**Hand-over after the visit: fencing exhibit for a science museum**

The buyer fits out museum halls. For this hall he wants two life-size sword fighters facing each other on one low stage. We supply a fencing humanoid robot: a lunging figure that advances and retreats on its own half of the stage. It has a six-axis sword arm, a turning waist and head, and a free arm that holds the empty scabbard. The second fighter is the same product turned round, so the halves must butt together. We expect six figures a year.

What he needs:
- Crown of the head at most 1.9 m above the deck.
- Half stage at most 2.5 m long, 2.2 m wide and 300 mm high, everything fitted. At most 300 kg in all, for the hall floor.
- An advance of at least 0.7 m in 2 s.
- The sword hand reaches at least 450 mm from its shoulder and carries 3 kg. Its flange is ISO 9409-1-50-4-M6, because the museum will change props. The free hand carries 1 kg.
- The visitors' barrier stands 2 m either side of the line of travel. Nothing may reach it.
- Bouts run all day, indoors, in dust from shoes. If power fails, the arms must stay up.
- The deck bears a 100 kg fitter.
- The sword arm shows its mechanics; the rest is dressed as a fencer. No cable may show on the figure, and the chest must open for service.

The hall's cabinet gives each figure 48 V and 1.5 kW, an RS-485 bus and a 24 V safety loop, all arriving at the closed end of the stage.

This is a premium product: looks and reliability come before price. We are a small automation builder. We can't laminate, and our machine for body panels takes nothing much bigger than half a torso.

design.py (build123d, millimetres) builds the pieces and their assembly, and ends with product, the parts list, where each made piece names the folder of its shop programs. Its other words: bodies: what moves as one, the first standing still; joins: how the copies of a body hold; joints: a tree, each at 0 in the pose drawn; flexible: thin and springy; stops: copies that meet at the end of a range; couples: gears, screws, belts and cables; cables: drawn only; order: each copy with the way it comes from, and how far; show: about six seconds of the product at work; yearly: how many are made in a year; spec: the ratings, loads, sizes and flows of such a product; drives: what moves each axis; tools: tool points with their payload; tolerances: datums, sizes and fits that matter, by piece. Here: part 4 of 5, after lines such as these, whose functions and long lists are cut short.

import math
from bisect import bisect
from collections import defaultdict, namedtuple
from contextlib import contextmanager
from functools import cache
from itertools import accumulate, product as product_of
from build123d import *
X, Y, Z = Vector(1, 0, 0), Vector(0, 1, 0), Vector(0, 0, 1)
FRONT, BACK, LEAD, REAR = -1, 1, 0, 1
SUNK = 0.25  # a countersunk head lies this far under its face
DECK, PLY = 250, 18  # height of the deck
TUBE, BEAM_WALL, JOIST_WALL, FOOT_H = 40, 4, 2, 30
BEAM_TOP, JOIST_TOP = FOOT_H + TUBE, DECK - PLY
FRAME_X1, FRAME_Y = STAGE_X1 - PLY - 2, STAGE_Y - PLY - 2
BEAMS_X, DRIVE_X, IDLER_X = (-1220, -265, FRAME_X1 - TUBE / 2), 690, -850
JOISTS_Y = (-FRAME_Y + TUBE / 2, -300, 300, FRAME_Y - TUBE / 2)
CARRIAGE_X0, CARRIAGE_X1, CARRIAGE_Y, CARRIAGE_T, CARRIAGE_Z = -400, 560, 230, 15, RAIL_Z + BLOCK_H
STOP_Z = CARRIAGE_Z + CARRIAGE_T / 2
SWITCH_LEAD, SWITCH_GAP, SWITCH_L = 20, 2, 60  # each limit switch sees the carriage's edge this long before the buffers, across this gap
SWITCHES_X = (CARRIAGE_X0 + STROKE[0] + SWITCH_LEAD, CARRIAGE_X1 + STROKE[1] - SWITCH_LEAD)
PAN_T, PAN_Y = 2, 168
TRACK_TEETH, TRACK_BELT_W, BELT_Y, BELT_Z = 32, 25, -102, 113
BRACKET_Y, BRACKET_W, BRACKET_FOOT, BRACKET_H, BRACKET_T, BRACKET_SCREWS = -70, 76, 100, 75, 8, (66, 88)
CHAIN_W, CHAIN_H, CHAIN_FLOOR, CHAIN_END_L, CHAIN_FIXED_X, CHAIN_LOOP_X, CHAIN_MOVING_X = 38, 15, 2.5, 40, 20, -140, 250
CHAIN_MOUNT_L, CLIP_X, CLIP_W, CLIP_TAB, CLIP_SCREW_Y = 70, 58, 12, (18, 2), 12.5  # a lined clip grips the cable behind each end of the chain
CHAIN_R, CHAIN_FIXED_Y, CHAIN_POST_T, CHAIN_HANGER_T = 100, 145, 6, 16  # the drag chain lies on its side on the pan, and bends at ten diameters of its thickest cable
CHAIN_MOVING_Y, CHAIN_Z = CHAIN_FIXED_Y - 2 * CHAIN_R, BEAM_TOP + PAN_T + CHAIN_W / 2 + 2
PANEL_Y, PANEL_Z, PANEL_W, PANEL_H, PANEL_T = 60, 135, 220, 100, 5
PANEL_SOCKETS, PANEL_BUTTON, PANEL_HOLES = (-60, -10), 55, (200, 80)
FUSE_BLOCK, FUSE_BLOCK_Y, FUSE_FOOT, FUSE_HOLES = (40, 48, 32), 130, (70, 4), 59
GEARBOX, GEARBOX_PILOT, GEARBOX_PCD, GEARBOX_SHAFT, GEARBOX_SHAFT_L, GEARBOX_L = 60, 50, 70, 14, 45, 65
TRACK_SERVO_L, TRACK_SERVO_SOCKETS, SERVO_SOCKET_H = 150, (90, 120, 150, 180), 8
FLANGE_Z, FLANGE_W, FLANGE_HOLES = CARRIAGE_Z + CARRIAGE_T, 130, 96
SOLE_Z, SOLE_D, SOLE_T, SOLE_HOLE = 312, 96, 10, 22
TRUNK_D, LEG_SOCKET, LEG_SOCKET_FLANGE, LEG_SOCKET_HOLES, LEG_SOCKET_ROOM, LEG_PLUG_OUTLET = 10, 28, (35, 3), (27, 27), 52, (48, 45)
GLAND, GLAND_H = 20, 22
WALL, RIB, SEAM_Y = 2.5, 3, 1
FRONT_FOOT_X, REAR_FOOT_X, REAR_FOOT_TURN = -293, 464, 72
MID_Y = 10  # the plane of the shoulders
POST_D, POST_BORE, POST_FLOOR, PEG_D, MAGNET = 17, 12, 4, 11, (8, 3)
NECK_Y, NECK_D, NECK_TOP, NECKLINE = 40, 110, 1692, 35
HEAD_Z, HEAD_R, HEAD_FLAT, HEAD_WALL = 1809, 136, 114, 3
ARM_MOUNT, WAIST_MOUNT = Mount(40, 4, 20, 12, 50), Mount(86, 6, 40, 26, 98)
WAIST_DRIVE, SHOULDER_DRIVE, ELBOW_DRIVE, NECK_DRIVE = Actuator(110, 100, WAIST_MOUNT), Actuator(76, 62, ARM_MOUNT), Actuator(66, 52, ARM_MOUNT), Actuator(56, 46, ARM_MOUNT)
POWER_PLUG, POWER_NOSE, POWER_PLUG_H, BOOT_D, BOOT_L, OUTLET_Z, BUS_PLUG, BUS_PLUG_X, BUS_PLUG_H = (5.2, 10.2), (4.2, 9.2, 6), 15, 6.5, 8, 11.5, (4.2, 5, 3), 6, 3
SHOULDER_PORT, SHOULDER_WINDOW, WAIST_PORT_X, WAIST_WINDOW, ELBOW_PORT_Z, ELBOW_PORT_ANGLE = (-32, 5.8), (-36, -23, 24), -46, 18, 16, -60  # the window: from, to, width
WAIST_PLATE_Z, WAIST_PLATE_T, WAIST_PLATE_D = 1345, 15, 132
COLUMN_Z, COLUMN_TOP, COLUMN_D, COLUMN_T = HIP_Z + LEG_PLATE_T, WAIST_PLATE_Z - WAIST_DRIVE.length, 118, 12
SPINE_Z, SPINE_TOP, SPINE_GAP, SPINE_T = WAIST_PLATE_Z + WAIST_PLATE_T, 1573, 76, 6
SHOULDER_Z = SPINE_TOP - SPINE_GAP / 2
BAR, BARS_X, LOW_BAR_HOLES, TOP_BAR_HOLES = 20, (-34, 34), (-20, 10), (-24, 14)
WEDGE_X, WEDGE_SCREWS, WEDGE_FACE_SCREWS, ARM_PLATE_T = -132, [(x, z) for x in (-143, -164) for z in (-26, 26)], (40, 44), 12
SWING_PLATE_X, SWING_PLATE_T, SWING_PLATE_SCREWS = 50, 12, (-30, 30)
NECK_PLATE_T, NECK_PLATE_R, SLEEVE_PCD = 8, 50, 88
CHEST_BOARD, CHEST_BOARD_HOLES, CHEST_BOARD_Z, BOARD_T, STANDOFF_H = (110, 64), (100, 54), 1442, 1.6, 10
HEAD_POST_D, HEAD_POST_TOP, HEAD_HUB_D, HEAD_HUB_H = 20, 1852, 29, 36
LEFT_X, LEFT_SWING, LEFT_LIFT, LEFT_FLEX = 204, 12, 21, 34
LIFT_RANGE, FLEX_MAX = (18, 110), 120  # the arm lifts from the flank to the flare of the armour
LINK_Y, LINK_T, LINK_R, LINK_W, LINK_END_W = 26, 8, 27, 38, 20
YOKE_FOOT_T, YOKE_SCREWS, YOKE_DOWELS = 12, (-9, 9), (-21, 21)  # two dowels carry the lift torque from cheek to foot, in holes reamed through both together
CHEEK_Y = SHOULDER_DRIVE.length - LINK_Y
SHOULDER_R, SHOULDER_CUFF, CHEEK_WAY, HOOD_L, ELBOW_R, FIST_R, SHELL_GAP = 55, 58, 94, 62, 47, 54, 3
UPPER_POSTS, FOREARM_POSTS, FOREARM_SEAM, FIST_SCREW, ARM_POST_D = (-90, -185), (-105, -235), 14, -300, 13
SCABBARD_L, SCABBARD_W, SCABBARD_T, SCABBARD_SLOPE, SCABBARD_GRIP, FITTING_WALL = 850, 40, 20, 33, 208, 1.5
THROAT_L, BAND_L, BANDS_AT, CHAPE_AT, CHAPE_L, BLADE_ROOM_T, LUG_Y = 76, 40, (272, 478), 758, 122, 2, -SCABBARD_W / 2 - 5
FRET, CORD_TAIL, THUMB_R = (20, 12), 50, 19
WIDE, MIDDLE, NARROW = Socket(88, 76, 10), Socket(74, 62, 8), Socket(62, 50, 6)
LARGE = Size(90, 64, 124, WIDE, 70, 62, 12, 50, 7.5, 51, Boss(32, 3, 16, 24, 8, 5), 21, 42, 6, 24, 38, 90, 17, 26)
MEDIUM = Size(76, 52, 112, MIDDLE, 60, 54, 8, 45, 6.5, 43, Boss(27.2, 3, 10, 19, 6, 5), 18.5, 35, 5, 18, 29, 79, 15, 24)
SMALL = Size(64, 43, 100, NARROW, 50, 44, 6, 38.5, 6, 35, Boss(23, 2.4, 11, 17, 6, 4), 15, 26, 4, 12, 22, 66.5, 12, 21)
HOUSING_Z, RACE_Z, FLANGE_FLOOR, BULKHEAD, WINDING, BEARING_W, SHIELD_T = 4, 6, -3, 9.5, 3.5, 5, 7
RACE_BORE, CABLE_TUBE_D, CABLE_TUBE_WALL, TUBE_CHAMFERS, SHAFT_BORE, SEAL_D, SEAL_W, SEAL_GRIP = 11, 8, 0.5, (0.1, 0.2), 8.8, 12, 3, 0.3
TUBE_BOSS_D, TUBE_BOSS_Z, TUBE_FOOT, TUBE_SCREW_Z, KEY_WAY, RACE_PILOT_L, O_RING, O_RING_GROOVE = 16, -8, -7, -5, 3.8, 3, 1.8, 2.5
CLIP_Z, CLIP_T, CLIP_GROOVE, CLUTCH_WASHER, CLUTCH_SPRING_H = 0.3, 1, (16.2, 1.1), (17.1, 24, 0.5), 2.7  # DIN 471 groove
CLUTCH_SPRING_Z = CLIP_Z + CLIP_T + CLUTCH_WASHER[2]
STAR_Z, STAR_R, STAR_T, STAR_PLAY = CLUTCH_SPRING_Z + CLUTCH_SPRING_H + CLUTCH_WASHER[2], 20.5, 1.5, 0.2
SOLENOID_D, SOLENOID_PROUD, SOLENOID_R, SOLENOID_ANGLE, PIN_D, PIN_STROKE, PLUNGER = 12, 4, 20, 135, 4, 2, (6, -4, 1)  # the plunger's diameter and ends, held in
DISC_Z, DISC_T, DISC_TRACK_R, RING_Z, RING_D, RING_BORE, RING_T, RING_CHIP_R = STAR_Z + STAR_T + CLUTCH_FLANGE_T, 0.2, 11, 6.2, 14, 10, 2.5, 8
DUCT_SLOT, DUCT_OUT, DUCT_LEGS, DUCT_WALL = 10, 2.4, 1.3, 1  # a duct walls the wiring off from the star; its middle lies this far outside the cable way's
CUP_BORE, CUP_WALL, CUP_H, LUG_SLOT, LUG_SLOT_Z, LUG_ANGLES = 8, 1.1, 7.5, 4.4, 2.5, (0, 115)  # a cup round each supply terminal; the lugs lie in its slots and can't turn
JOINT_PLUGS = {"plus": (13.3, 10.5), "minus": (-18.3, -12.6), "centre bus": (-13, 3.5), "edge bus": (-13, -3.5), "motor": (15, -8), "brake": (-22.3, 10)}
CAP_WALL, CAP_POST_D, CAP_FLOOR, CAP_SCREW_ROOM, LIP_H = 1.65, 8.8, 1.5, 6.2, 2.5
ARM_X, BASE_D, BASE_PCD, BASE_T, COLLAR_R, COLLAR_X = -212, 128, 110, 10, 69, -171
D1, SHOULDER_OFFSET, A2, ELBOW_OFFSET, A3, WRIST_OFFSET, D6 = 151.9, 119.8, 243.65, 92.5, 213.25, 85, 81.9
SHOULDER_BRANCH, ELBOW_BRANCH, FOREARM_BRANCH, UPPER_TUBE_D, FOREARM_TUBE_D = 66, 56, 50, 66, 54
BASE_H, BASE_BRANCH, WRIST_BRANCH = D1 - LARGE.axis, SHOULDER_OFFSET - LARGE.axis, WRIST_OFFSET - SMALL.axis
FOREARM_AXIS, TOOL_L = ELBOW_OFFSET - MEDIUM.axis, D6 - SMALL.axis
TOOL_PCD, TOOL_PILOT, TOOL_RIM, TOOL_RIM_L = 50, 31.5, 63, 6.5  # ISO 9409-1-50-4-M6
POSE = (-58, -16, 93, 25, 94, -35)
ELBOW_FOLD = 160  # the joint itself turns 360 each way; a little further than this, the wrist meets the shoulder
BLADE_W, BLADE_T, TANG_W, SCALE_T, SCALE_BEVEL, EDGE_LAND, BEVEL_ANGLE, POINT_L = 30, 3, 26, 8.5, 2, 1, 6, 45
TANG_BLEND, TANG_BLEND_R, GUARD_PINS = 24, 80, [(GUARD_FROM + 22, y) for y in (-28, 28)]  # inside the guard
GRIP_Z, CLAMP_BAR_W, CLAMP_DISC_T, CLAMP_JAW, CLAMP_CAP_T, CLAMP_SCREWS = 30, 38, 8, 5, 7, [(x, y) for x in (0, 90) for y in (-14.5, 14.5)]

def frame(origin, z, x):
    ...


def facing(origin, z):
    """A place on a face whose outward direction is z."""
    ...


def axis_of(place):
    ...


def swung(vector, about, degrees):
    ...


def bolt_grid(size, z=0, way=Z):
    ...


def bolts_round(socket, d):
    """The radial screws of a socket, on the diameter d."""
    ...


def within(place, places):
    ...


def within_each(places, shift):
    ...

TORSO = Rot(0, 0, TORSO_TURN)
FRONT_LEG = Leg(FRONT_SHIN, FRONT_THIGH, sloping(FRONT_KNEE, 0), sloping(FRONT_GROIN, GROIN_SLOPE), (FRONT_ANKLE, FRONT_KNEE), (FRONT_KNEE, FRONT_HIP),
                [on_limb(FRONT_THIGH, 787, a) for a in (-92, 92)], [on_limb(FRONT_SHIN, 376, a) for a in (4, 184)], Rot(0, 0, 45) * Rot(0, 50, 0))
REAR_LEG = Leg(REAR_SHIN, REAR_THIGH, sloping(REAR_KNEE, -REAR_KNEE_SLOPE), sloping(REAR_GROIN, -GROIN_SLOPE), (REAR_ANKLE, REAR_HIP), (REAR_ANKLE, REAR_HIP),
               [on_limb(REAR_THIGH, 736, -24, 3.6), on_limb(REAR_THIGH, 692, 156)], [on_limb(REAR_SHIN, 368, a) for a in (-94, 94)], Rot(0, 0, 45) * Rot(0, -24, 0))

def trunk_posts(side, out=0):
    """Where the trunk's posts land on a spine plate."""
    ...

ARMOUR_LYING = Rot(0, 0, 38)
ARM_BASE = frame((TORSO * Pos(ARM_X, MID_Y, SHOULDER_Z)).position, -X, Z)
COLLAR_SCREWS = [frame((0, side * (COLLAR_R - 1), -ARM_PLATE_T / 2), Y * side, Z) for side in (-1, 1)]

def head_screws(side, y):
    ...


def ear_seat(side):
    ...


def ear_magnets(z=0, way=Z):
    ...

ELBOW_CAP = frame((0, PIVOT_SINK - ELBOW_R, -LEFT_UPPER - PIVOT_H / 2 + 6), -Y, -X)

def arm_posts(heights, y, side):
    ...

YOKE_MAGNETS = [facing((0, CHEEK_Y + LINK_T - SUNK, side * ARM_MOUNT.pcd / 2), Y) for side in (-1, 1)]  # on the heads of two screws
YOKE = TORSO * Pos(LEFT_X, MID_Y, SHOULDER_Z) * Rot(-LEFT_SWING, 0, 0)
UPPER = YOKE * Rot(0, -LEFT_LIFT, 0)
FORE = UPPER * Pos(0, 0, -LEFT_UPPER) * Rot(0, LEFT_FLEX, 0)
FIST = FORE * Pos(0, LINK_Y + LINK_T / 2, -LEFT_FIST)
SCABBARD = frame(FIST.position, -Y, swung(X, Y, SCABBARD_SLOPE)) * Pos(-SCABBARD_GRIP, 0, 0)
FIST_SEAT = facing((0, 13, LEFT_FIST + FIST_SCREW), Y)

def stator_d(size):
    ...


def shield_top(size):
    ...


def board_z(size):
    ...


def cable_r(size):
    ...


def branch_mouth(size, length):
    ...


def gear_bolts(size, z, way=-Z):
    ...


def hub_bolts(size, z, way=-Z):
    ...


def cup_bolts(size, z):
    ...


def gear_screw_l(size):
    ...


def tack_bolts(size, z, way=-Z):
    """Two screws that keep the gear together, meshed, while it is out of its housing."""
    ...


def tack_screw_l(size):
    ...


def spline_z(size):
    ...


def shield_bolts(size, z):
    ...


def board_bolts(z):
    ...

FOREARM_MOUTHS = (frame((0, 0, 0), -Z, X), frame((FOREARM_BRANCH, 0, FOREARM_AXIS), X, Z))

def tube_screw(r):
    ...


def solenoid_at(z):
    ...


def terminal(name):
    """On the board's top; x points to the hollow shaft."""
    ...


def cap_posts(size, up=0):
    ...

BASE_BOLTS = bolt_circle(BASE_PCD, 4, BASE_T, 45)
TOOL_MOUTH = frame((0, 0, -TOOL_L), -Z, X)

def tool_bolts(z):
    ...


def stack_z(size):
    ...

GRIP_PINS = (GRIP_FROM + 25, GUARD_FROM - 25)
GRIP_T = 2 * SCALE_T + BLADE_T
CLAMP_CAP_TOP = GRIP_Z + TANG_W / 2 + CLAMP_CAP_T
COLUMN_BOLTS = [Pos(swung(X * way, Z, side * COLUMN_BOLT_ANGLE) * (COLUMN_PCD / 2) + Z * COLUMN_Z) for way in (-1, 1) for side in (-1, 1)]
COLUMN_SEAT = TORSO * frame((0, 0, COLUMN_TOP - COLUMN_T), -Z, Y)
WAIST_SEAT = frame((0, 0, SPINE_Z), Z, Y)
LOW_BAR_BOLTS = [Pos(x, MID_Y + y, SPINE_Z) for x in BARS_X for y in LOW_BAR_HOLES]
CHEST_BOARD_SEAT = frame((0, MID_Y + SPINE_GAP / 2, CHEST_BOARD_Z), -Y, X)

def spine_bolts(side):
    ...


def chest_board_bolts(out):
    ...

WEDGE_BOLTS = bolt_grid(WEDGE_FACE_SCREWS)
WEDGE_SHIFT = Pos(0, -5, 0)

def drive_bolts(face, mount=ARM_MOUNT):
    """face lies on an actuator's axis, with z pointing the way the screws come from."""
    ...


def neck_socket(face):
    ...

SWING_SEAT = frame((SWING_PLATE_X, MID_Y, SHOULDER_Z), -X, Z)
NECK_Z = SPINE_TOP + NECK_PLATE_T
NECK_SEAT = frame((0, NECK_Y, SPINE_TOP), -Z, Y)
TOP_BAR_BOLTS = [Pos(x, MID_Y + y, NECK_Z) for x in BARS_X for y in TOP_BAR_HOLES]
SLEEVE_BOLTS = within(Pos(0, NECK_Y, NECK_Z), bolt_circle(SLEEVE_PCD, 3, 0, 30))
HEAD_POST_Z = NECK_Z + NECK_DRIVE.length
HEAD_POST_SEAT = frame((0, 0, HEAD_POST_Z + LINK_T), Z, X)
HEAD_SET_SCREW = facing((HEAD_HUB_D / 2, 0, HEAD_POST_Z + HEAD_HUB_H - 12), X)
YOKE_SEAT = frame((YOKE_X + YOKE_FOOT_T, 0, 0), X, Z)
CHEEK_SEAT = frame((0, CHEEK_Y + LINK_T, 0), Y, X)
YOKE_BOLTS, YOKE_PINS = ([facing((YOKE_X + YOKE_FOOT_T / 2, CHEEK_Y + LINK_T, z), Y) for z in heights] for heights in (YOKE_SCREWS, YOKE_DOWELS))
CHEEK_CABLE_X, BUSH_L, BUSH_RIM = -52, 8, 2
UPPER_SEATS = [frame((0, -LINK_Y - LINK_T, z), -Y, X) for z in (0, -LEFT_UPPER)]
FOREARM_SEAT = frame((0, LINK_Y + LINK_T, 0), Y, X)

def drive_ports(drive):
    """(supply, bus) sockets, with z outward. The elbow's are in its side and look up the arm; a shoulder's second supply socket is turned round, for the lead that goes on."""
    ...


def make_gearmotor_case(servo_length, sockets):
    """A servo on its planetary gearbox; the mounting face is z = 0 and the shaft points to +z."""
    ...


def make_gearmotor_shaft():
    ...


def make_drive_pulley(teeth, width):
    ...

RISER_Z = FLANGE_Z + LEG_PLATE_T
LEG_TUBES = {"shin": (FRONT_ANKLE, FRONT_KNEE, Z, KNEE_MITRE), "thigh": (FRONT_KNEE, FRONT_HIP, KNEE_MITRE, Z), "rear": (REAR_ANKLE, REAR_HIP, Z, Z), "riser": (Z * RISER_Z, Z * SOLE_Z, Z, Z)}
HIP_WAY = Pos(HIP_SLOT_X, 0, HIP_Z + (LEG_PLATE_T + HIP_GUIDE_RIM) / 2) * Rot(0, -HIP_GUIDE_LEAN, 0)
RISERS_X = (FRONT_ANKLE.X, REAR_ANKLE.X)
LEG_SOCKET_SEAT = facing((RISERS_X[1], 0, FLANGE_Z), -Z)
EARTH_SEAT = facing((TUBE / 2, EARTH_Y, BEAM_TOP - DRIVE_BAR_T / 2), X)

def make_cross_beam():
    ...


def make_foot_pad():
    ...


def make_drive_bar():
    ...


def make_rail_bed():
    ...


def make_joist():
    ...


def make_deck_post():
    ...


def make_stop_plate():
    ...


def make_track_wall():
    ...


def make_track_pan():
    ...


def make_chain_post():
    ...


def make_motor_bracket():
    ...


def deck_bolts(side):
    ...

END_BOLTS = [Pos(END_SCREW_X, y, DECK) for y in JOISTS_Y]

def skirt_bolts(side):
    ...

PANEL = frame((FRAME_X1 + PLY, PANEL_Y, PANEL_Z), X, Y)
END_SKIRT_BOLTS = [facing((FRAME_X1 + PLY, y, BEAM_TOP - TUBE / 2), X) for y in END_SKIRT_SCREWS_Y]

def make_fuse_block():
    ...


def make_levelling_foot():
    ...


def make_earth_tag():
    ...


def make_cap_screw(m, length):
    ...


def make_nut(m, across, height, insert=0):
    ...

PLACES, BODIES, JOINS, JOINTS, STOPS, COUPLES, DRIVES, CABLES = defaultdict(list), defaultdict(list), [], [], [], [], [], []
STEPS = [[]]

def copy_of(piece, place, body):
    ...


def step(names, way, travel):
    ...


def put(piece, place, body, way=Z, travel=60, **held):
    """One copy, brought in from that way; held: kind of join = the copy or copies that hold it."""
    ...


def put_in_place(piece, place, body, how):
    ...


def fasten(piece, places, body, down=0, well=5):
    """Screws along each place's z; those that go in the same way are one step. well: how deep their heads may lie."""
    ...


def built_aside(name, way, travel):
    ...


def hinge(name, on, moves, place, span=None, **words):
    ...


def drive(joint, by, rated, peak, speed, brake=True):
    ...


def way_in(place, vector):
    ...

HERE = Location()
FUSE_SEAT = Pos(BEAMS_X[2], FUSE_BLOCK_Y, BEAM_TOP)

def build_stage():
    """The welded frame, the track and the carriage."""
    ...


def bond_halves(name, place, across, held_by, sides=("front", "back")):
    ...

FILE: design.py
def build_legs():
    """The welded leg frame, and the shells that are bonded round it."""
    def tube(piece, which, at=HERE, **held):
        start, end = LEG_TUBES[which][:2]
        return put(piece, at * frame(start, end - start, Y), "carriage", **held)
    with built_aside("leg frame", Z, 150):
        hip = put("Hip plate", HERE, "carriage")
        thigh = tube("Thigh tube", "thigh", way=-Z, weld=hip)
        shin = tube("Shin tube", "shin", way=-Z, weld=thigh)
        rear = tube("Rear leg tube", "rear", way=-Z, weld=hip)
        soles = []
        for x, foot_x, leg in zip(RISERS_X, (FRONT_FOOT_X, REAR_FOOT_X), (shin, rear)):
            soles.append(put("Sole plate", Pos(foot_x, 0, SOLE_Z), "carriage", -Z, weld=leg))
            riser = tube("Riser tube", "riser", Pos(x, 0, 0), way=-Z, weld=soles[-1])
            put("Riser flange", Pos(x, 0, FLANGE_Z), "carriage", -Z, weld=riser)
        put("Hip guide", HERE, "carriage", Z, 20, glue=hip)
        bush = copy_of("Sole bush", facing((REAR_FOOT_X, 0, SOLE_Z), -Z), "carriage")  # pushed up the riser on the cable
        STEPS[-1].append({"put": [bush], "path": [-Z * (BUSH_L + 2), X * (RISERS_X[1] - REAR_FOOT_X), Z * (FLANGE_Z - SOLE_Z - 5)]})
        JOINS.append([bush, soles[1], "press"])
        put("Leg socket", LEG_SOCKET_SEAT, "carriage", -Z, 25)
        fasten("Screw M3x12", within(LEG_SOCKET_SEAT, bolt_grid(LEG_SOCKET_HOLES, LEG_SOCKET_FLANGE[1])), "carriage")
    fasten("Screw M10x25", [p for x in RISERS_X for p in within(Pos(x, 0, RISER_Z), bolt_grid((FLANGE_HOLES, FLANGE_HOLES)))], "carriage")
    STEPS[-1].append({"put": [copy_of("Leg plug", LEG_SOCKET_SEAT, "carriage")], "path": [-Z * 25, X * (CARRIAGE_X1 - RISERS_X[1] + 60), Z * 150]})
    for x, turn, sole in zip((FRONT_FOOT_X, REAR_FOOT_X), (0, REAR_FOOT_TURN), soles):
        bond_halves("Foot", Pos(x, 0, 0) * Rot(0, 0, turn), swung(Y, Z, turn), [sole], sides=("left", "right"))
    for name, leg, low, high in (("Lead", FRONT_LEG, shin, thigh), ("Rear", REAR_LEG, rear, rear)):
        shins = bond_halves(f"{name} shin", leg.lying.inverse(), Y, [low])
        thighs = bond_halves(f"{name} thigh", leg.lying.inverse() if leg is REAR_LEG else HERE, Y, [high])
        for seats, halves in ((leg.ankle_caps, shins), (leg.knee_caps, thighs)):
            for seat in seats:
                put("Pivot cap", seat, "carriage", axis_of(seat), 15, glue=halves[seat.position.Y > SEAM_Y])
    pelvis = bond_halves("Pelvis", HERE, Y, [thigh, rear])
    with built_aside("waist drive", Z, 60):
        put("Waist column", HERE, "carriage")
        motor = actuator("Waist", (on_plate(TORSO * WAIST_SEAT, WAIST_PLATE_T), under_plate(COLUMN_SEAT, COLUMN_T, WAIST_DRIVE)), "torso", "carriage", Z)
        fasten("Screw M6x25", drive_bolts(COLUMN_SEAT, WAIST_MOUNT), "carriage")
    fasten("Screw M8x25", within_each(COLUMN_BOLTS, Pos(0, 0, COLUMN_T)), "carriage")
    hinge("waist", "carriage", "torso", Pos(0, 0, COLUMN_TOP), (-45, 45), after={"left lift": 45})  # the hanging fist would meet the rear thigh
    drive("waist", motor, 40, 100, 60)
    band = put("Waist band", TORSO, "carriage", Z, 160, glue=pelvis)
    put("Belt", TORSO, "carriage", Z, 250, glue=band)
    put("Buckle mount", TORSO, "carriage", way_in(TORSO, -Y), 30, glue=band)


def actuator(name, face, body, output_body, way):
    pair = [copy_of(f"{name} actuator", face[0], body), copy_of(f"{name} actuator output", face[1], output_body)]
    step(pair, way, 20)
    return pair


def ports_of(case, size):
    """An actuator's sockets, where that copy stands."""
    piece, _, number = case.rpartition("-")
    return [within(PLACES[piece][int(number) - 1], port) for port in drive_ports(size)]


def plug_in(case, size, body, piece="Power plug"):
    for supply, bus in ports_of(case, size):
        for plug, socket in (("Bus plug", bus), (piece, supply)):
            put(plug, socket, body, axis_of(socket), 22, press=case)


def clip_on(piece, place, body, way, travel, seats, keepers):
    """A cover that comes off by hand: magnets are glued into it, each over the steel or the magnet that it holds on to."""
    with built_aside(f"{piece.lower()} {len(PLACES[piece]) + 1}", way, travel):
        cover = put(piece, place, body)
        for seat, keeper in zip(seats, keepers):
            put("Magnet", seat, body, -way, 10, glue=cover, magnet=keeper)


def on_plate(seat, thickness):
    """Where an actuator stands on the far side of a plate."""
    return seat * Pos(0, 0, -thickness) * Rot(180, 0, 0)


def under_plate(seat, thickness, size):
    """Where an actuator stands whose output lies against the far side of a plate."""
    return seat * Pos(0, 0, -thickness - size.length)


NECK = TORSO * Pos(0, NECK_Y, 0)
HEAD = Pos(NECK.position)
CHEST_BOARD_PLACE = TORSO * CHEST_BOARD_SEAT * Pos(0, 0, STANDOFF_H)


def build_torso():
    """The spine, and the first drives of neck and free arm."""
    left, back = way_in(TORSO, X), way_in(TORSO, Y)
    put("Waist plate", TORSO, "torso", Z, 20)
    fasten("Countersunk screw M6x25", drive_bolts(TORSO * WAIST_SEAT, WAIST_MOUNT), "torso")
    put("Cable gland", TORSO * WAIST_SEAT, "torso", Z, 20)
    for x in BARS_X:
        put("Lower spine bar", TORSO * Pos(x, MID_Y, SPINE_Z + BAR / 2), "torso")
    fasten("Screw M5x30", within(TORSO, LOW_BAR_BOLTS), "torso", -BAR)
    put("Front spine plate", TORSO, "torso", -back, 30)
    put("Arm wedge", TORSO, "torso", back, 90)
    with built_aside("swing drive", back, 90):
        put("Swing plate", TORSO, "torso")
        face = on_plate(TORSO * SWING_SEAT, SWING_PLATE_T)
        swing = actuator("Shoulder", (face, under_plate(YOKE * YOKE_SEAT, YOKE_FOOT_T, SHOULDER_DRIVE)), "torso", "yoke", left)
        fasten("Countersunk screw M4x20", drive_bolts(TORSO * SWING_SEAT), "torso")
        plug_in(swing[0], SHOULDER_DRIVE, "torso")
    hinge("left swing", "torso", "yoke", facing(YOKE.position, -left), (-45 - LEFT_SWING, 150 - LEFT_SWING), after={"left lift": 60})
    drive("left swing", swing, 35, 70, 90)
    for x in BARS_X:
        put("Upper spine bar", TORSO * Pos(x, MID_Y, SPINE_TOP - BAR / 2), "torso", Z, 30)
    fasten("Countersunk screw M5x12", within(TORSO, spine_bolts(FRONT)), "torso")
    plug_in("Waist actuator-1", WAIST_DRIVE, "torso")
    with built_aside("back plate with board", back, 40):
        put("Back spine plate", TORSO, "torso")
        fasten("Standoff", within(TORSO, chest_board_bolts(0)), "torso")
        put("Distribution board", CHEST_BOARD_PLACE, "torso", -back, 20)
        fasten("Screw M3x6", within(TORSO, chest_board_bolts(STANDOFF_H + BOARD_T)), "torso")
    fasten("Countersunk screw M5x12", within(TORSO, spine_bolts(BACK)), "torso")
    with built_aside("neck drive", Z, 30):
        put("Neck plate", TORSO, "torso")
        neck = actuator("Neck", (on_plate(TORSO * NECK_SEAT, NECK_PLATE_T), under_plate(HEAD * HEAD_POST_SEAT, LINK_T, NECK_DRIVE)), "torso", "head", Z)
        fasten("Countersunk screw M4x16", drive_bolts(TORSO * NECK_SEAT), "torso")
    fasten("Countersunk screw M5x20", within(TORSO, TOP_BAR_BOLTS), "torso")
    hinge("neck", "torso", "head", HEAD * Pos(0, 0, HEAD_POST_Z), (-60, 60))
    drive("neck", neck, 2, 5, 90, brake=False)
    put("Shoulder collar", ARM_BASE, "torso", -left, 70)
    put("Arm plate", ARM_BASE, "torso", -X, 50)
    fasten("Countersunk screw M6x25", within(ARM_BASE * WEDGE_SHIFT, WEDGE_BOLTS), "torso")
    fasten("Countersunk screw M3x10", within(ARM_BASE, COLLAR_SCREWS), "torso")


def build_free_arm():
    left, behind = way_in(TORSO, X), way_in(UPPER, Y)
    foot = put("Yoke foot", YOKE, "yoke", left, 20)
    fasten("Countersunk screw M4x20", drive_bolts(YOKE * YOKE_SEAT), "yoke")
    put("Cable bush", YOKE * YOKE_SEAT, "yoke", left, 15, press=foot)
    with built_aside("upper arm", behind, 25):
        put("Upper arm link", UPPER, "left upper arm")
        lift = actuator("Shoulder", (on_plate(YOKE * CHEEK_SEAT, LINK_T), under_plate(UPPER * UPPER_SEATS[0], LINK_T, SHOULDER_DRIVE)), "yoke", "left upper arm", behind)
        fasten("Countersunk screw M4x16", drive_bolts(UPPER * UPPER_SEATS[0]), "left upper arm")
        flex = actuator("Elbow", (on_plate(UPPER * UPPER_SEATS[1], LINK_T), under_plate(FORE * FOREARM_SEAT, LINK_T, ELBOW_DRIVE)), "left upper arm", "left forearm", behind)
        fasten("Countersunk screw M4x16", drive_bolts(UPPER * UPPER_SEATS[1]), "left upper arm")
        plug_in(flex[0], ELBOW_DRIVE, "left upper arm")
        upper = []
        for name, side in (("front", FRONT), ("back", BACK)):
            upper.append(put(f"Upper arm {name}", UPPER, "left upper arm", behind * side, 90))
            put(f"Shoulder cap {name}", UPPER, "left upper arm", behind * side, 90, glue=upper[-1])
        fasten("Tapping screw 3.5x22", within(UPPER, arm_posts(UPPER_POSTS, POST_FLOOR - LINK_Y, BACK)), "left upper arm")
        put("Pivot cap", UPPER * ELBOW_CAP, "left upper arm", -behind, 15, glue=upper[0])
        cheek = put("Yoke cheek", YOKE, "yoke", behind, 20)
        heads = fasten("Countersunk screw M4x16", drive_bolts(YOKE * CHEEK_SEAT), "yoke")
        plug_in(lift[0], SHOULDER_DRIVE, "yoke", "Angled power plug")
    for pin in within(YOKE, YOKE_PINS):
        put("Dowel 6x16", pin * Pos(0, 0, -16), "yoke", behind, 20, press=[foot, cheek])
    fasten("Screw M6x20", within(YOKE, YOKE_BOLTS), "yoke")
    hinge("left lift", "yoke", "left upper arm", facing(YOKE.position, -behind), [angle - LEFT_LIFT for angle in LIFT_RANGE])
    hinge("left elbow", "left upper arm", "left forearm", facing(FORE.position, behind), (-LEFT_FLEX, FLEX_MAX - LEFT_FLEX), after={"left swing": 45, "left lift": 85})
    drive("left lift", lift, 35, 70, 90)
    drive("left elbow", flex, 15, 35, 120)
    clip_on("Yoke cover", YOKE, "yoke", behind, 25, within(YOKE, YOKE_MAGNETS), heads[1::3])
    put("Forearm link", FORE, "left forearm", behind, 20)
    fasten("Countersunk screw M4x16", drive_bolts(FORE * FOREARM_SEAT), "left forearm")
    for name, side in (("front", FRONT), ("back", BACK)):
        put(f"Forearm {name}", FORE, "left forearm", behind * side, 60)
    fasten("Tapping screw 3.5x22", within(FORE, arm_posts(FOREARM_POSTS, LINK_Y + LINK_T + POST_FLOOR, BACK)), "left forearm")
    fist = put("Fist", FIST, "left forearm", way_in(FORE, -Z), 50)
    fasten("Screw M4x16", [FIST * FIST_SEAT], "left forearm")
    along = way_in(SCABBARD, X)
    with built_aside("scabbard", along, SCABBARD_GRIP + FIST_R + 10):
        woods = [put("Scabbard half", SCABBARD, "left forearm", glue=fist)]
        woods.append(put("Scabbard half", SCABBARD * Rot(180, 0, 0), "left forearm", Y, 20, glue=[woods[0], fist]))
        for x in BANDS_AT:
            put("Scabbard band", SCABBARD * Pos(x, 0, 0), "left forearm", along, SCABBARD_L - x + 5, glue=woods)
        put("Scabbard chape", SCABBARD * Pos(CHAPE_AT, 0, 0), "left forearm", along, CHAPE_L, glue=woods)
    put("Scabbard throat", SCABBARD * Pos(-2, 0, 0), "left forearm", -along, THROAT_L + 5, glue=woods)


def close_torso():
    back = way_in(TORSO, Y)
    for name, plate, side in (("front", "Chest plate", FRONT), ("back", "Back plate", BACK)):
        put(f"Trunk {name}", TORSO, "torso", back * side, 130)
        heads = fasten("Countersunk screw M4x10", within(TORSO, trunk_posts(side, POST_FLOOR)), "torso")
        clip_on(plate, TORSO * ARMOUR_LYING.inverse(), "torso", back * side, 150, within(TORSO, trunk_posts(side, POST_FLOOR - SUNK)), heads)
    put("Head hub", HEAD, "head", Z, 20)
    fasten("Countersunk screw M4x16", drive_bolts(HEAD * HEAD_POST_SEAT), "head")
    put("Head post", HEAD, "head", Z, HEAD_HUB_H)
    fasten("Set screw M4x6", [HEAD * HEAD_SET_SCREW], "head", (HEAD_HUB_D - HEAD_POST_D) / 2 - 6)
    put("Neck sleeve", NECK * Pos(0, 0, NECK_Z), "torso", Z, 280)
    fasten("Screw M4x12", within(TORSO, SLEEVE_BOLTS), "torso", -4)
    centre = HEAD * Pos(0, 0, HEAD_Z)
    for name, side in (("left", FRONT), ("right", BACK)):
        shell, ear = put(f"Head {name}", centre, "head", Y * side, 80), centre * ear_seat(side)
        fasten("Screw M4x16", within(centre, head_screws(side, HEAD_POST_D / 2 + 4)), "head")
        put("Visor half", centre * Rot(180 * (side == FRONT), 0, 0), "head", -X, 40, glue=shell)
        keepers = [put("Magnet", seat, "head", Y * side, 10, glue=shell) for seat in within(ear, ear_magnets(way=-Z))]
        clip_on("Ear", ear, "head", Y * side, 20, within(ear, ear_magnets()), keepers)


def arm_frames():
    """Along the sword arm: each joint's output flange and its housing."""
    a1 = -X
    a2 = swung(Z, a1, POSE[0])
    upper = swung(a1, a2, POSE[1])
    fore = swung(upper, a2, POSE[2])
    a5 = swung(fore, a2, POSE[3])
    a6 = swung(a2, a5, POSE[4])
    shoulder = ARM_BASE.position + a1 * D1
    elbow = shoulder + a2 * SHOULDER_OFFSET + upper * A2
    wrist_1 = elbow - a2 * ELBOW_OFFSET + fore * A3
    wrist_2 = wrist_1 + a2 * WRIST_OFFSET
    wrist_3 = wrist_2 + a5 * WRIST_OFFSET
    joints = [(shoulder - a1 * LARGE.axis, a1, Z, a2), (shoulder + a2 * BASE_BRANCH, a2, a1, upper), (elbow - a2 * MEDIUM.axis, a2, fore, -upper),
              (wrist_1 + a2 * SMALL.axis, -a2, a5, -fore), (wrist_2 + a5 * SMALL.axis, -a5, a6, -a2), (wrist_3 + a6 * SMALL.axis, -a6, swung(-a5, a6, POSE[5]), -a5)]
    return [(frame(at, axis, flange_x), frame(at, axis, branch)) for at, axis, flange_x, branch in joints]


# The high-torque gears bear 64, 51 and 14 N m on average and 107, 70 and 36 at repeated peaks. The drivers limit the motors to 9.5, 5.1 and 6 A, which gives the peaks below
ArmJoint = namedtuple("ArmJoint", "name kind size housing body output rated peak speed span")
ARM = [ArmJoint("base", "Large", LARGE, "Base housing", "shoulder", "torso", 56, 100, 180, (-360, 360)),
       ArmJoint("shoulder", "Large", LARGE, "Shoulder housing", "upper arm", "shoulder", 56, 100, 180, (-360, 360)),
       ArmJoint("elbow", "Medium", MEDIUM, "Elbow housing", "upper arm", "forearm", 28, 54, 180, (-ELBOW_FOLD - POSE[2], ELBOW_FOLD - POSE[2])),
       ArmJoint("wrist 1", "Small", SMALL, "Wrist housing", "forearm", "wrist 1", 12, 28, 360, (-360, 360)),
       ArmJoint("wrist 2", "Small", SMALL, "Wrist housing", "wrist 1", "wrist 2", 12, 28, 360, (-360, 360)),
       ArmJoint("wrist 3", "Small", SMALL, "Wrist housing", "wrist 2", "tool", 12, 28, 360, None)]
ARM_FRAMES = arm_frames()
TOOL = ARM_FRAMES[5][0] * Pos(0, 0, -TOOL_L) * Rot(180, 0, 0)
SWORD = TOOL * Pos(0, 0, GRIP_Z) * Rot(90, 0, 0)
SOCKET_NAMES = {WIDE: "Wide", MIDDLE: "Middle", NARROW: "Narrow"}

def build_joint(joint, out, at, way):
    """One joint on the bench: motor and brake from the cap end, gear from the output end, then encoders and board."""
    size, kind, body, rotor, brake, up = joint.size, joint.kind, joint.body, f"{joint.name} rotor", f"{joint.name} brake", axis_of(at)

    def bearing(z, way):
        rings = [copy_of(f"{kind} rotor bearing outer", at * Pos(0, 0, z), body), copy_of(f"{kind} rotor bearing inner", at * Pos(0, 0, z), rotor)]
        step(rings, way, 90)
        return rings

    def over_shield(z, place=at):
        return place * Pos(0, 0, shield_top(size) + z)
    with built_aside(f"{joint.name} joint", way, 30):
        housing = put(joint.housing, at, body)
        front = bearing(size.gear_top + BULKHEAD - BEARING_W, up)
        stator = put(f"{kind} stator", at, body, up, 70, glue=housing)
        with built_aside(f"{joint.name} rotor", up, 90):
            shaft = put(f"{kind} rotor shaft", at, rotor)
            magnets = put(f"{kind} rotor", at, rotor, up, 55, glue=shaft)
            rear = bearing(size.floor, up)
        put(f"{kind} rotor shim", at * Pos(0, 0, size.floor + BEARING_W), body, up, 30)
        with built_aside(f"{joint.name} end shield", up, 35):
            shield = put(f"{kind} end shield", at, body)
            solenoid = [copy_of(piece, at * solenoid_at(shield_top(size)), on) for piece, on in (("Brake solenoid", body), ("Brake pin", brake))]
            step(solenoid, up, 15)
            put("Lead duct", at * Pos(cable_r(size) + DUCT_OUT, 0, size.floor), body, up, 15, glue=shield)
        JOINS.extend([[front[0], housing, "glue"], [front[1], shaft, "press"], [rear[1], shaft, "press"], [solenoid[0], shield, "glue"]])
        fasten("Screw M3x12", within(at, shield_bolts(size, shield_top(size))), body)
        with built_aside(f"{joint.name} clutch", up, 30):  # pressed on while the shaft's gear end stands on the anvil
            hub = put("Clutch hub", over_shield(0), rotor, press=shaft, glue=shaft)
            star = put("Brake star", over_shield(STAR_Z), f"{joint.name} star", -up, 10)
            put("Clutch washer", over_shield(CLUTCH_SPRING_Z + CLUTCH_SPRING_H), rotor, -up, 10)
            put(f"{kind} clutch spring", over_shield(CLUTCH_SPRING_Z), rotor, -up, 10)
            put("Clutch washer", over_shield(CLIP_Z + CLIP_T), rotor, -up, 10)
            put("Circlip 17", over_shield(CLIP_Z), rotor, -up, 10, snap=hub)
        put(f"{kind} rotor seal", at * Pos(0, 0, size.gear_top + 1), body, -up, size.gear_top, press=housing)  # keeps the gear's grease from motor, clutch and code disc
        generator = put(f"{kind} wave generator", at, rotor, -up, size.gear_top, press=shaft, glue=shaft)  # alone, with retaining compound, the shaft's other end on the anvil
        put("Tube seal", at * Pos(0, 0, spline_z(size) - SEAL_W), rotor, -up, size.gear_top, press=generator)
        with built_aside(f"{joint.name} gear", -up, size.gear_top):  # cup and spline are meshed first, and go over the wave generator together while the rotor is turned
            step([copy_of(f"{kind} output bearing outer", at, body), copy_of(f"{kind} output bearing inner", out, joint.output)], up, 25)
            cup = put(f"{kind} flexspline", out, joint.output, up, 15)
            fasten(f"Screw M{size.boss.screw}x{2 * size.boss.screw + 2}", within(out, cup_bolts(size, size.race_top + size.boss.t)), joint.output)
            put(f"{kind} gear spacer", at, body, up, size.gear_top)
            put(f"{kind} circular spline", at, body, up, 15)
            fasten(f"Screw M3x{tack_screw_l(size)}", within(at, tack_bolts(size, RACE_Z)), body)
        fasten(f"Screw M3x{gear_screw_l(size)}", within(at, gear_bolts(size, RACE_Z)), body)
        put(f"{kind} dust seal", at, body, -up, 10, glue=housing)
        put("O-ring 8x1.8", out * Pos(0, 0, RACE_Z + RACE_PILOT_L + O_RING_GROOVE / 2), joint.output, -up, 15)
        with built_aside(f"{joint.name} output", -up, 20):
            flange = put(f"{kind} output flange", out, joint.output)
            put("Dowel 3x8", out * Pos(size.hub_pcd / 2, 0, RACE_Z - 4), joint.output, up, 10, press=flange)
        fasten(f"Screw M{size.hub_screw}x{16 if size is SMALL else 20}", within(out, hub_bolts(size, FLANGE_FLOOR)), joint.output)
        put("Code disc", over_shield(DISC_Z), rotor, up, 30, glue=hub)
        with built_aside(f"{joint.name} tube", up, size.cap + 10):  # bonded on the bench; with its set screw eased, it draws out again, or the flange comes off it
            tube = put(f"{kind} cable tube", out, joint.output)
            carrier = put("Encoder hub", over_shield(0, out), joint.output, up, 10, glue=tube)
            put("Output encoder ring", over_shield(RING_Z, out), joint.output, up, 10, glue=carrier)
        fasten("Soft-tipped set screw M3x4", [out * tube_screw(TUBE_BOSS_D / 2)], joint.output, well=size.socket.d / 2)
        fasten("Standoff", within(at, board_bolts(shield_top(size))), body)
        with built_aside(f"{joint.name} board", up, 20):
            board = put("Driver board", over_shield(STANDOFF_H), body)
            put("Tube guide", over_shield(STANDOFF_H), body, up, 10, glue=board)
            for name in ("plus", "minus"):
                put("Terminal cup", over_shield(STANDOFF_H) * terminal(name), body, up, 15, glue=board)
        fasten("Short standoff", within(at, board_bolts(board_z(size) + BOARD_T)), body)
    JOINTS.append({"name": brake, "type": "slide", "on": body, "moves": brake, "at": (at * solenoid_at(shield_top(size))).position, "axis": up, "range": (0, PIN_STROKE)})
    STOPS.extend({"joint": brake, "at": end, "between": solenoid} for end in (0, PIN_STROKE))
    drive(brake, solenoid, 1, 2, 200, brake=False)
    outward = joint.body if ARM.index(joint) < 2 else joint.output
    sense = Rot(180 * (ARM.index(joint) > 2), 0, 0)
    hinge(joint.name, joint.output if outward == body else body, outward, at * Pos(0, 0, RACE_Z) * sense, joint.span)
    hinge(rotor, body, rotor, at * Pos(0, 0, size.gear_top) * sense)
    hinge(f"{joint.name} clutch", rotor, f"{joint.name} star", over_shield(STAR_Z), holds_by=[hub, star])
    COUPLES.append({"follows": rotor, "drive": joint.name, "ratio": 100 if outward == body else -100, "between": [generator, cup], "unit": True})
    drive(joint.name, [stator, magnets], joint.rated, joint.peak, joint.speed)


def close_socket(mouth, socket, body):
    fasten("Countersunk screw M3x10", within(mouth, bolts_round(socket, socket.d - 2)), body)
    put_in_place(f"{SOCKET_NAMES[socket]} joint band", mouth, body, "opened")  # a closed band, stretched over the link beforehand and rolled into its seat


def build_sword_arm():
    put("Dowel 5x16", ARM_BASE * Pos(BASE_PCD / 2, 0, -10), "torso", -X, 20, press="Arm plate-1")
    put("Arm base", ARM_BASE, "torso", -X, 50)
    fasten("Screw M6x20", within(ARM_BASE, BASE_BOLTS), "torso")
    for joint, (out, at), length in zip(ARM[:2], ARM_FRAMES, (BASE_BRANCH, SHOULDER_BRANCH)):
        build_joint(joint, out, at, axis_of(at))
        close_socket(out, WIDE, joint.output)
    mouth = ARM_FRAMES[1][1] * branch_mouth(LARGE, SHOULDER_BRANCH)
    upper = put("Upper arm tube", mouth, "upper arm", axis_of(mouth), 20, glue="Shoulder housing-1")
    close_socket(mouth, MIDDLE, "upper arm")
    for joint, (out, at), length in zip(ARM[2:], ARM_FRAMES[2:], (ELBOW_BRANCH, *[WRIST_BRANCH] * 3)):
        mouth = at * branch_mouth(joint.size, length)
        build_joint(joint, out, at, -axis_of(mouth))
        close_socket(mouth, joint.size.socket, joint.body)
        if joint.name == "elbow":
            corner = out * Rot(180, 0, 0)
            bend = put("Forearm elbow", corner, "forearm", -axis_of(out), 20)
            close_socket(out, MIDDLE, "forearm")
            fore = put("Forearm tube", corner * FOREARM_MOUTHS[1], "forearm", way_in(corner, X), 20, glue=bend)
            close_socket(corner * FOREARM_MOUTHS[1], NARROW, "forearm")
    JOINS.extend([["Elbow housing-1", upper, "glue"], ["Wrist housing-1", fore, "glue"]])
    for joint, (out, at) in zip(ARM, ARM_FRAMES):  # each link's cores were threaded, lugs and plugs on, before its socket was closed; the caps go on once they are connected
        put(f"{joint.kind} cap", at, joint.body, axis_of(at), 20)
        fasten("Button screw M3x5", within(at, cap_posts(joint.size, CAP_FLOOR)), joint.body, well=16)
    ahead, flat = axis_of(TOOL), axis_of(SWORD)
    flange = put("Tool flange", TOOL, "tool", ahead, 20)
    close_socket(TOOL * TOOL_MOUTH, NARROW, "tool")
    put("Dowel 6x14", TOOL * Pos(TOOL_PCD / 2, 0, -7), "tool", ahead, 15, press=flange)
    put("Sword clamp", TOOL, "tool", ahead, 20)
    fasten("Screw M6x16", within(TOOL, tool_bolts(CLAMP_DISC_T)), "tool")
    with built_aside("sword", ahead, 50):
        blade = put("Blade", SWORD * Pos(0, 0, -BLADE_T / 2), "tool")
        guard = put("Guard half", SWORD, "tool", flat, 20, glue=blade)  # bedded in elastic adhesive; the halves are pinned to each other beside the blade
        pins = [put("Dowel 4x8", SWORD * Pos(x, y, -4), "tool", -flat, 15, press=guard) for x, y in GUARD_PINS]
        put("Guard half", SWORD * Rot(180, 0, 0), "tool", -flat, 20, glue=[blade, guard], press=pins)
        for turn, way in ((0, flat), (180, -flat)):
            put("Grip scale", SWORD * Rot(turn, 0, 0) * Pos(0, 0, BLADE_T / 2), "tool", way, 20, glue=blade)
        for x in GRIP_PINS:
            put("Dowel 4x20", SWORD * Pos(x, 0, -GRIP_T / 2), "tool", flat, 25, glue=blade)
    put("Sword clamp cap", TOOL, "tool", ahead, 20)
    fasten("Screw M4x35", [TOOL * Pos(x, y, CLAMP_CAP_TOP) for x, y in CLAMP_SCREWS], "tool")


def close_stage():
    for name, side in (("Front", FRONT), ("Back", BACK)):
        put(f"{name} skirt", HERE, "stage", Y * side, 30)
        fasten("Deck screw 4.8x32", skirt_bolts(side), "stage")
        put(f"{name} deck panel", HERE, "stage", Y * side, 900)
        fasten("Deck screw 4.8x32", deck_bolts(side), "stage")
    put("End skirt", HERE, "stage", X, 30)
    fasten("Countersunk screw M4x25", END_SKIRT_BOLTS, "stage")
    with built_aside("connector panel", X, 60):
        put("Connector plate", PANEL, "stage")
        for piece, nut, x in zip(("Power socket", "Signal socket", "Stop button"), ("Thin nut M20", "Thin nut M16", "Ring nut"), (*PANEL_SOCKETS, PANEL_BUTTON)):
            put(piece, PANEL * Pos(x, 0, PANEL_T), "stage", X, 50)
            put(nut, PANEL * Pos(x, 0, 0) * Rot(180, 0, 0), "stage", -X, 50)
    fasten("Wood screw 4x20", within(PANEL, bolt_grid(PANEL_HOLES, PANEL_T)), "stage")
    put("End panel", HERE, "stage", Z, 30)
    fasten("Deck screw 4.8x32", END_BOLTS, "stage")


build_stage()
build_legs()
build_torso()
build_free_arm()
close_torso()
build_sword_arm()
close_stage()


# ======== Cables ========
# The controller, its safety relay and both supplies stand in a cabinet outside the hall's barrier, which serves both figures; the cables start at the two panel sockets.
# 48 V, 30 A, power socket M20, fused in the cabinet, where a brake chopper takes up what the drives feed back; its earth pin goes to the tag on the frame.
#   All twelve axes at their rated torque and speed draw 28 A. The fuse block behind the panel feeds the track servo (400 W, 15 A fuse) by its own 8 mm cable, and the
#   figure (30 A fuse) by the 10 mm trunk (2 x 4 mm2 and the bus pair). The trunk is two cables: one in the drag chain, clipped at both ends, with a plug under the carriage;
#   one from the socket there up the rear leg and through the waist, where it hangs from a gland and twists over 1 m. Its cores end in latched plugs on the distribution board.
#   From that board's fuses: waist actuator (7 A), neck actuator (2 A), free arm (three actuators wired through, 10.4 A, 15 A fuse, 1.5 mm2; each lead's straight plugs
#   pass the 12 mm hollow shaft one after the other), sword arm (20 A, which is all six joints at their rated torque and speed).
#   Every bought drive holds its own driver, encoder and brake output. In the sword arm two PTFE cores of 1.5 mm2 run from joint to joint and twist in the hollow shafts.
#   They are laced together at both ends of each shaft, which keeps the twist off the crimps; the lacing is left out
#   Their sleeved ring lugs (M3 plus, M2.5 minus) lie on each other on the boards' terminals, which stand in nylon cups on opposite sides of the shaft. So a board carries
#   only its own motor: 9.5 A at peak, by three leads of 0.75 mm2, switched at 40 kHz from its own 94 uF, beside a suppressor.
#   Each driver board also switches its brake solenoid (0.5 A to pull, 0.1 A to hold), and reads the code disc and the output's magnet with chips on its underside. It finds
#   the motor's commutation angle in the slack between the star's arms, before the brake lets go. Lugs and bus plugs pass the 7 mm ways one after the other.
# 24 V, 2 A, signal socket M16: field bus (RS-485) by the 6 mm cable to the track servo, whose inputs take the two limit switches, and by the fuse block's terminals
#   and the trunk's pair to the distribution board. From there it runs in each actuator's cable, and as a twisted pair from board to board in the sword arm.
#   The safety relay's loop takes in series the attendant's stop button, 1.1 m up on the cabinet, the hall's area scanner behind the barrier, and by this socket
#   the fitter's button on the stage. If it opens, the drives ramp down, 0.5 s later the contactor cuts the 48 V, and the brakes close.

CHEST_PLUGS = {"trunk": (-4, -21), "trunk bus": (16, -26), "waist": (-36, -22), "sword arm": (-22, 22), "sword bus": (-36, 22), "neck": (0, 22), "free arm": (22, 22), "free bus": (36, 22)}
Core = namedtuple("Core", "name d finish angle edge_angle")
CORES = [Core("plus", 2.1, "red plastic", 40, 47), Core("minus", 2.1, "black plastic", 280, -47), Core("bus", 1.8, "grey plastic", 160, 0)]
CORE_SPREAD, EDGE_SPREAD, LUG_H, LUG_L = 1.3, 2.4, 4, 9
ARM_CABLE_D, TRUNK_CORE_D, TRUNK_PITCH = 5, 3.2, 10


def cable(d, *stretches, finish="black rubber"):
    """Stretches are (body, place, corners); each corner is rounded to three diameters, or to the radius that follows its coordinates."""
    corners = [(body, (place * Pos(*tuple(p)[:3])).position, (*p, 3.1 * d)[3]) for body, place, points in stretches for p in points]
    legs = [b[1] - a[1] for a, b in zip(corners, corners[1:])]
    through = [[*corners[0][:2], legs[0].normalized()]]
    for k, ((body, at, radius), before, after) in enumerate(zip(corners[1:], legs, legs[1:])):
        room = min(before.length * (0.49 if k else 0.98), after.length * (0.49 if k < len(legs) - 2 else 0.98))
        reach = min(radius * math.tan(math.radians(before.get_angle(after)) / 2), room)
        through += [[body, at + leg.normalized() * way * reach, leg.normalized()] for leg, way in ((before, -1), (after, 1))[:1 + (reach > 0.5)]]
    CABLES.append({"d": d, "finish": finish, "through": through + [[*corners[-1][:2], legs[-1].normalized()]]})


def backward(*stretches):
    return [(body, place, points[::-1]) for body, place, points in stretches[::-1]]


def chest_plug(name, out, aside=0):
    x, y = CHEST_PLUGS[name]
    return "torso", CHEST_BOARD_PLACE, [(x, y + aside, BOARD_T + 6), (x, y + aside, out)]


def drive_lead(body, port, out, angled=False):
    """From the boot of an actuator's supply plug, where the pair turns off to the bus plug."""
    supply, bus = port
    cable(1.2, (body, bus, [(0, 0, 1), (0, 0, OUTLET_Z - 4)]), (body, supply, [(0, 0, OUTLET_Z)]), finish="grey plastic")
    return body, supply, [(-2, 0, OUTLET_Z)] if angled else [(0, 0, POWER_PLUG_H), (0, 0, POWER_PLUG_H + BOOT_L + out)]


def lay_stage_cables():
    back, side, z = FRAME_X1 + PLY + PANEL_T - 22, DRIVE_X + GEARBOX / 2 + SERVO_SOCKET_H, PANEL_Z
    power, signal, button = (PANEL_Y + y for y in (*PANEL_SOCKETS, PANEL_BUTTON))
    servo = [BRACKET_Y + at for at in TRACK_SERVO_SOCKETS]
    outlet, inlet, high = -FUSE_BLOCK[0] / 2, -FUSE_BLOCK[1] / 2, FUSE_BLOCK[2] / 2
    cable(TRUNK_D, ("stage", HERE, [(back, power + 3, z), (back - 40, power + 3, z)]), ("stage", FUSE_SEAT, [(6, inlet - 30, high), (6, inlet, high)]))
    cable(5, ("stage", HERE, [(back, signal, z - 4), (back - 33, signal, z - 4)]), ("stage", FUSE_SEAT, [(-12, inlet - 15, high + 10), (-12, inlet, high + 10)]))
    cable(8, ("stage", FUSE_SEAT, [(outlet, -10, high), (outlet - 55, -10, high)]), ("stage", HERE, [(side + 62, servo[0], BELT_Z), (side, servo[0], BELT_Z)]))
    cable(6, ("stage", HERE, [(back, signal - 3, z + 2), (side + 90, signal - 3, z + 2), (side + 40, servo[1], BELT_Z), (side, servo[1], BELT_Z)]))
    cable(4, ("stage", HERE, [(back - 23, button, z), (back - 60, button, z), (back - 60, signal + 4, z + 2), (back, signal + 4, z + 2)]))
    cable(3, ("stage", HERE, [(back, power - 5, z - 5), (back - 70, power - 5, z - 5)]), ("stage", Pos(DRIVE_X, 0, 0) * EARTH_SEAT, [(40, 0, 40), (40, 0, 2), (16, 0, 2)]), finish="green plastic")
    for k, (x, y) in enumerate(zip(SWITCHES_X, servo[2:])):
        outside, across, under = JOISTS_Y[2] + TUBE - 6 * k, side + 30 - 8 * k, BEAM_TOP - 25
        cable(3.5, ("stage", HERE, [(x, CARRIAGE_Y + SWITCH_GAP + SWITCH_L, STOP_Z), (x, outside, STOP_Z), (x, outside, BEAM_TOP + 2), (across, outside, BEAM_TOP + 2),
                                    (across, outside, under), (across, y, under), (across, y, BELT_Z), (side, y, BELT_Z)]))

    loop = [(body, HERE, [(CHAIN_LOOP_X - CHAIN_R, y, CHAIN_Z, CHAIN_R)]) for body, y in (("stage", CHAIN_FIXED_Y), ("carriage", CHAIN_MOVING_Y))]
    cable(CHAIN_H, ("stage", HERE, [(CHAIN_FIXED_X, CHAIN_FIXED_Y, CHAIN_Z)]), *loop, ("carriage", HERE, [(CHAIN_MOVING_X, CHAIN_MOVING_Y, CHAIN_Z)]),
          finish="black plastic")
    lane, lying, (reach, drop) = PAN_Y - TRUNK_D / 2, BEAM_TOP + PAN_T + TRUNK_D / 2 + 0.5, LEG_PLUG_OUTLET
    cable(TRUNK_D, ("stage", FUSE_SEAT, [(outlet, 14, high), (outlet - 30, 14, high)]),
          ("stage", HERE, [(side + 40, lane, lying), (CHAIN_FIXED_X + 250, lane, lying), (CHAIN_FIXED_X + CHAIN_MOUNT_L + 30, CHAIN_FIXED_Y, CHAIN_Z)]), *loop,
          ("carriage", HERE, [(CHAIN_MOVING_X + CHAIN_MOUNT_L + 20, CHAIN_MOVING_Y, CHAIN_Z)]), ("carriage", LEG_SOCKET_SEAT, [(-reach - 22, 0, drop), (-reach, 0, drop)]))
    cable(TRUNK_D, ("carriage", LEG_SOCKET_SEAT, [(0, 0, -16), (0, 0, -45)]), ("carriage", HERE, [(REAR_FOOT_X, 0, SOLE_Z - 30), (REAR_FOOT_X, 0, SOLE_Z + SOLE_T + 8)]),
          ("carriage", HIP_WAY, [(0, 0, -15), (0, 0, 40)]), ("torso", TORSO, [(0, 0, WAIST_PLATE_Z - 20), (0, 0, SPINE_Z + GLAND_H)]))
    for core, d, plug, across, x, y in zip(CORES, (TRUNK_CORE_D, TRUNK_CORE_D, 1.8), ("trunk", "trunk", "trunk bus"), (TRUNK_PITCH / 2, -TRUNK_PITCH / 2, 0), (1.7, -1.7, 0), (0, 0, 2.6)):
        at, up = CHEST_PLUGS[plug]
        cable(d, ("torso", TORSO, [(x, y, SPINE_Z + GLAND_H), (x, y, SPINE_Z + GLAND_H + 7)]),
              ("torso", CHEST_BOARD_PLACE, [(at + across, up - 22, 58), (at + across, up, 58), (at + across, up, BOARD_T + 6)][plug != "trunk":]), finish=core.finish)


def lay_body_cables():
    (waist,), (elbow,) = ports_of("Waist actuator-1", WAIST_DRIVE), ports_of("Elbow actuator-1", ELBOW_DRIVE)
    swing, lift = (ports_of(f"Shoulder actuator-{k}", SHOULDER_DRIVE) for k in (1, 2))
    cable(ARM_CABLE_D, chest_plug("waist", 42), *backward(drive_lead("torso", waist, 62)))
    cable(4, chest_plug("neck", 20), ("torso", neck_socket(TORSO * NECK_SEAT), [(0, 0, 40), (0, 0, -NECK_PLATE_T - 7)]))
    cable(ARM_CABLE_D, chest_plug("free arm", 30), *backward(drive_lead("torso", swing[0], 17)))
    cable(1.8, chest_plug("free bus", 18), ("torso", CHEST_BOARD_PLACE, [(CHEST_PLUGS["free arm"][0] + 2, CHEST_PLUGS["free arm"][1], 18)]), finish="grey plastic")  # the pair leaves the sheath here
    cheek, link, turn = CHEEK_Y + OUTLET_Z, -LINK_Y - OUTLET_Z, POWER_PLUG_H + BOOT_L + 17 - SWING_PLATE_T
    cable(ARM_CABLE_D, drive_lead("torso", swing[1], 17), ("torso", TORSO * SWING_SEAT, [(0, 0, turn)]),
          ("yoke", YOKE, [(CHEEK_CABLE_X - 1.5, 0, 0), (CHEEK_CABLE_X - 1.5, cheek, -SHOULDER_PORT[1])]), drive_lead("yoke", lift[0], 0, angled=True))
    cable(ARM_CABLE_D, drive_lead("yoke", lift[1], 0, angled=True), ("yoke", YOKE, [(0, cheek, 0)]),
          ("left upper arm", UPPER, [(0, link, 0), (16, link, -32), (27, link + 3, -110), (32, ELBOW_PORT_Z - LINK_Y, -160)]), *backward(drive_lead("left upper arm", elbow, 6)))
    throat, band = THROAT_L - 14, BANDS_AT[0] + 12
    cord = ((throat, 0, -4, Z), (throat, 0, 3, Z), (throat + 12, 12, 9, (0.7, -0.7, 0)), (SCABBARD_GRIP, 54, 9, X), (band - 6, 14, 9, (0.4, 0.9, 0)), (band, 0, 3, -Z), (band, 0, -4, -Z),
            (band, 10, -9, -Y), (band - 6, CORD_TAIL, -9, -Y))  # hangs from the scabbard's two lugs, with a loose end
    CABLES.append({"d": 3, "finish": "#2a2118 paint", "through": [["left forearm", (SCABBARD * Pos(x, LUG_Y - sag, out)).position, way_in(SCABBARD, way)] for x, sag, out, way in cord]})


def board_end(core, way, joint, at, over):
    """From over the board, at the place given, to the core's terminal or socket. Only the plus terminal lies on the cable way's side."""
    board, beside = at * Pos(0, 0, board_z(joint.size)), -3 * (core.name == "minus")
    detour = [(10, beside - 5, BOARD_T + over), (-3, beside - 8, BOARD_T + over)] * (way == "edge" and core.name != "plus")
    if core.name == "bus":
        return joint.body, board, [*detour, (*JOINT_PLUGS[f"{way} bus"], BOARD_T + 1.8)]
    slot, high = terminal(core.name) * Rot(0, 0, LUG_ANGLES[way == "edge" and core.name == "plus"]), LUG_H + 2 * (way == "centre")
    return joint.body, board, [*detour, *((slot * Pos(x, 0, high)).position for x in (LUG_L, 0)[way == "centre":])]


def centre_way(core, joint, out, at):
    """From the output flange, through the hollow shaft, to the board."""
    x, y, _ = swung(X * CORE_SPREAD, Z, core.angle)
    return [(joint.body, at, [(x, y, TUBE_BOSS_Z), (x, y, board_z(joint.size) + BOARD_T + 6.5)]), board_end(core, "centre", joint, at, 6.5)]


def edge_way(core, joint, at):
    """From the board, down the housing's wall, into the branch."""
    x, y, _ = swung(X * EDGE_SPREAD, Z, core.edge_angle) + X * cable_r(joint.size)
    return backward((joint.body, at, [(x, y, joint.size.axis + (1 if core.edge_angle else -1)), (x, y, board_z(joint.size) + BOARD_T + 5)]), board_end(core, "edge", joint, at, 5))


def lay_arm_cables():
    for core in CORES:
        centre = [centre_way(core, joint, *frames) for joint, frames in zip(ARM, ARM_FRAMES)]
        edge = [edge_way(core, joint, at) for joint, (out, at) in zip(ARM, ARM_FRAMES)]
        x, y, _ = swung(X * CORE_SPREAD, Z, core.angle)
        plug = chest_plug("sword bus", 30) if core.name == "bus" else chest_plug("sword arm", 30 + 2 * x, 2.85 * (-1 if core.name == "plus" else 1))
        feed = [plug, ("torso", TORSO, [(-30, MID_Y + 2 + x, SHOULDER_Z + y), (WEDGE_X - 50, MID_Y + 2 + x, SHOULDER_Z + y)]), ("torso", ARM_BASE, [(x, y, 10)])]
        links = [[*feed, *centre[0]], [*edge[0], *centre[1]], [*edge[1], *backward(*edge[2])], [*backward(*centre[2]), ("forearm", ARM_FRAMES[2][0], [(x, y, x - FOREARM_AXIS)]), *backward(*edge[3])],
                 *([*backward(*centre[k]), *backward(*edge[k + 1])] for k in (3, 4))]
        for link in links:
            cable(core.d, *link, finish=core.finish)
    for joint, (out, at) in zip(ARM, ARM_FRAMES):
        size, top = joint.size, board_z(joint.size) + BOARD_T
        winding, (x, y) = stack_z(size) + size.stack + 1, JOINT_PLUGS["motor"]
        for k in (-1, 0, 1):
            r, aside, _ = X * (cable_r(size) + DUCT_OUT) + swung(-X * 3, Z, -32 * k)
            cable(1.6, (joint.body, at, [(stator_d(size) / 2 - 3, aside, winding), (r, aside, winding, 2.5), (r, aside, top + 4), (x, y + 4 * k, top + 1.5)]), finish="blue plastic")
        (x, y), rim = JOINT_PLUGS["brake"], SOLENOID_R + SOLENOID_D / 2
        cable(1, (joint.body, at * Rot(0, 0, SOLENOID_ANGLE), [(rim, 0, shield_top(size) + SOLENOID_PROUD), (rim, 0, top + 1.8)]),
              (joint.body, at, [(x, y + 3, top + 1.8), (x, y, top + 1.8)]), finish="white plastic")


lay_stage_cables()
lay_body_cables()
lay_arm_cables()


def copies(name, piece):
    return [place * piece for place in PLACES[name]]


if __name__ == "__main__":
    assembly = Compound(children=[
        *copies("Cross beam", make_cross_beam()),  # Cross beam
        *copies("Rail bed", make_rail_bed()),  # Rail bed
        *copies("Drive bar", make_drive_bar()),  # Drive bar
        *copies("Track pan", make_track_pan()),  # Track pan
        *copies("Chain post", make_chain_post()),  # Chain post
        *copies("Foot pad", make_foot_pad()),  # Foot pad
        *copies("Stop plate", make_stop_plate()),  # Stop plate
        *copies("Deck post", make_deck_post()),  # Deck post
        *copies("Joist", make_joist()),  # Joist
        *copies("Track wall", make_track_wall()),  # Track wall
        *copies("Thin nut M8", make_nut(8, 13, 4)),  # Thin nut M8
        *copies("Levelling foot", make_levelling_foot()),  # Levelling foot
        *copies("Earth tag", make_earth_tag()),  # Earth tag
        *copies("Screw M5x10", make_cap_screw(5, 10)),  # Screw M5x10
        *copies("Fuse block", make_fuse_block()),  # Fuse block
        *copies("Motor bracket", make_motor_bracket()),  # Motor bracket
        *copies("Track gearmotor", make_gearmotor_case(TRACK_SERVO_L, TRACK_SERVO_SOCKETS)),  # Track gearmotor
        *copies("Track gearmotor shaft", make_gearmotor_shaft()),  # Track gearmotor shaft
        *copies("Screw M5x16", make_cap_screw(5, 16)),  # Screw M5x16
        *copies("Track pulley", make_drive_pulley(TRACK_TEETH, TRACK_BELT_W)),  # Track pulley
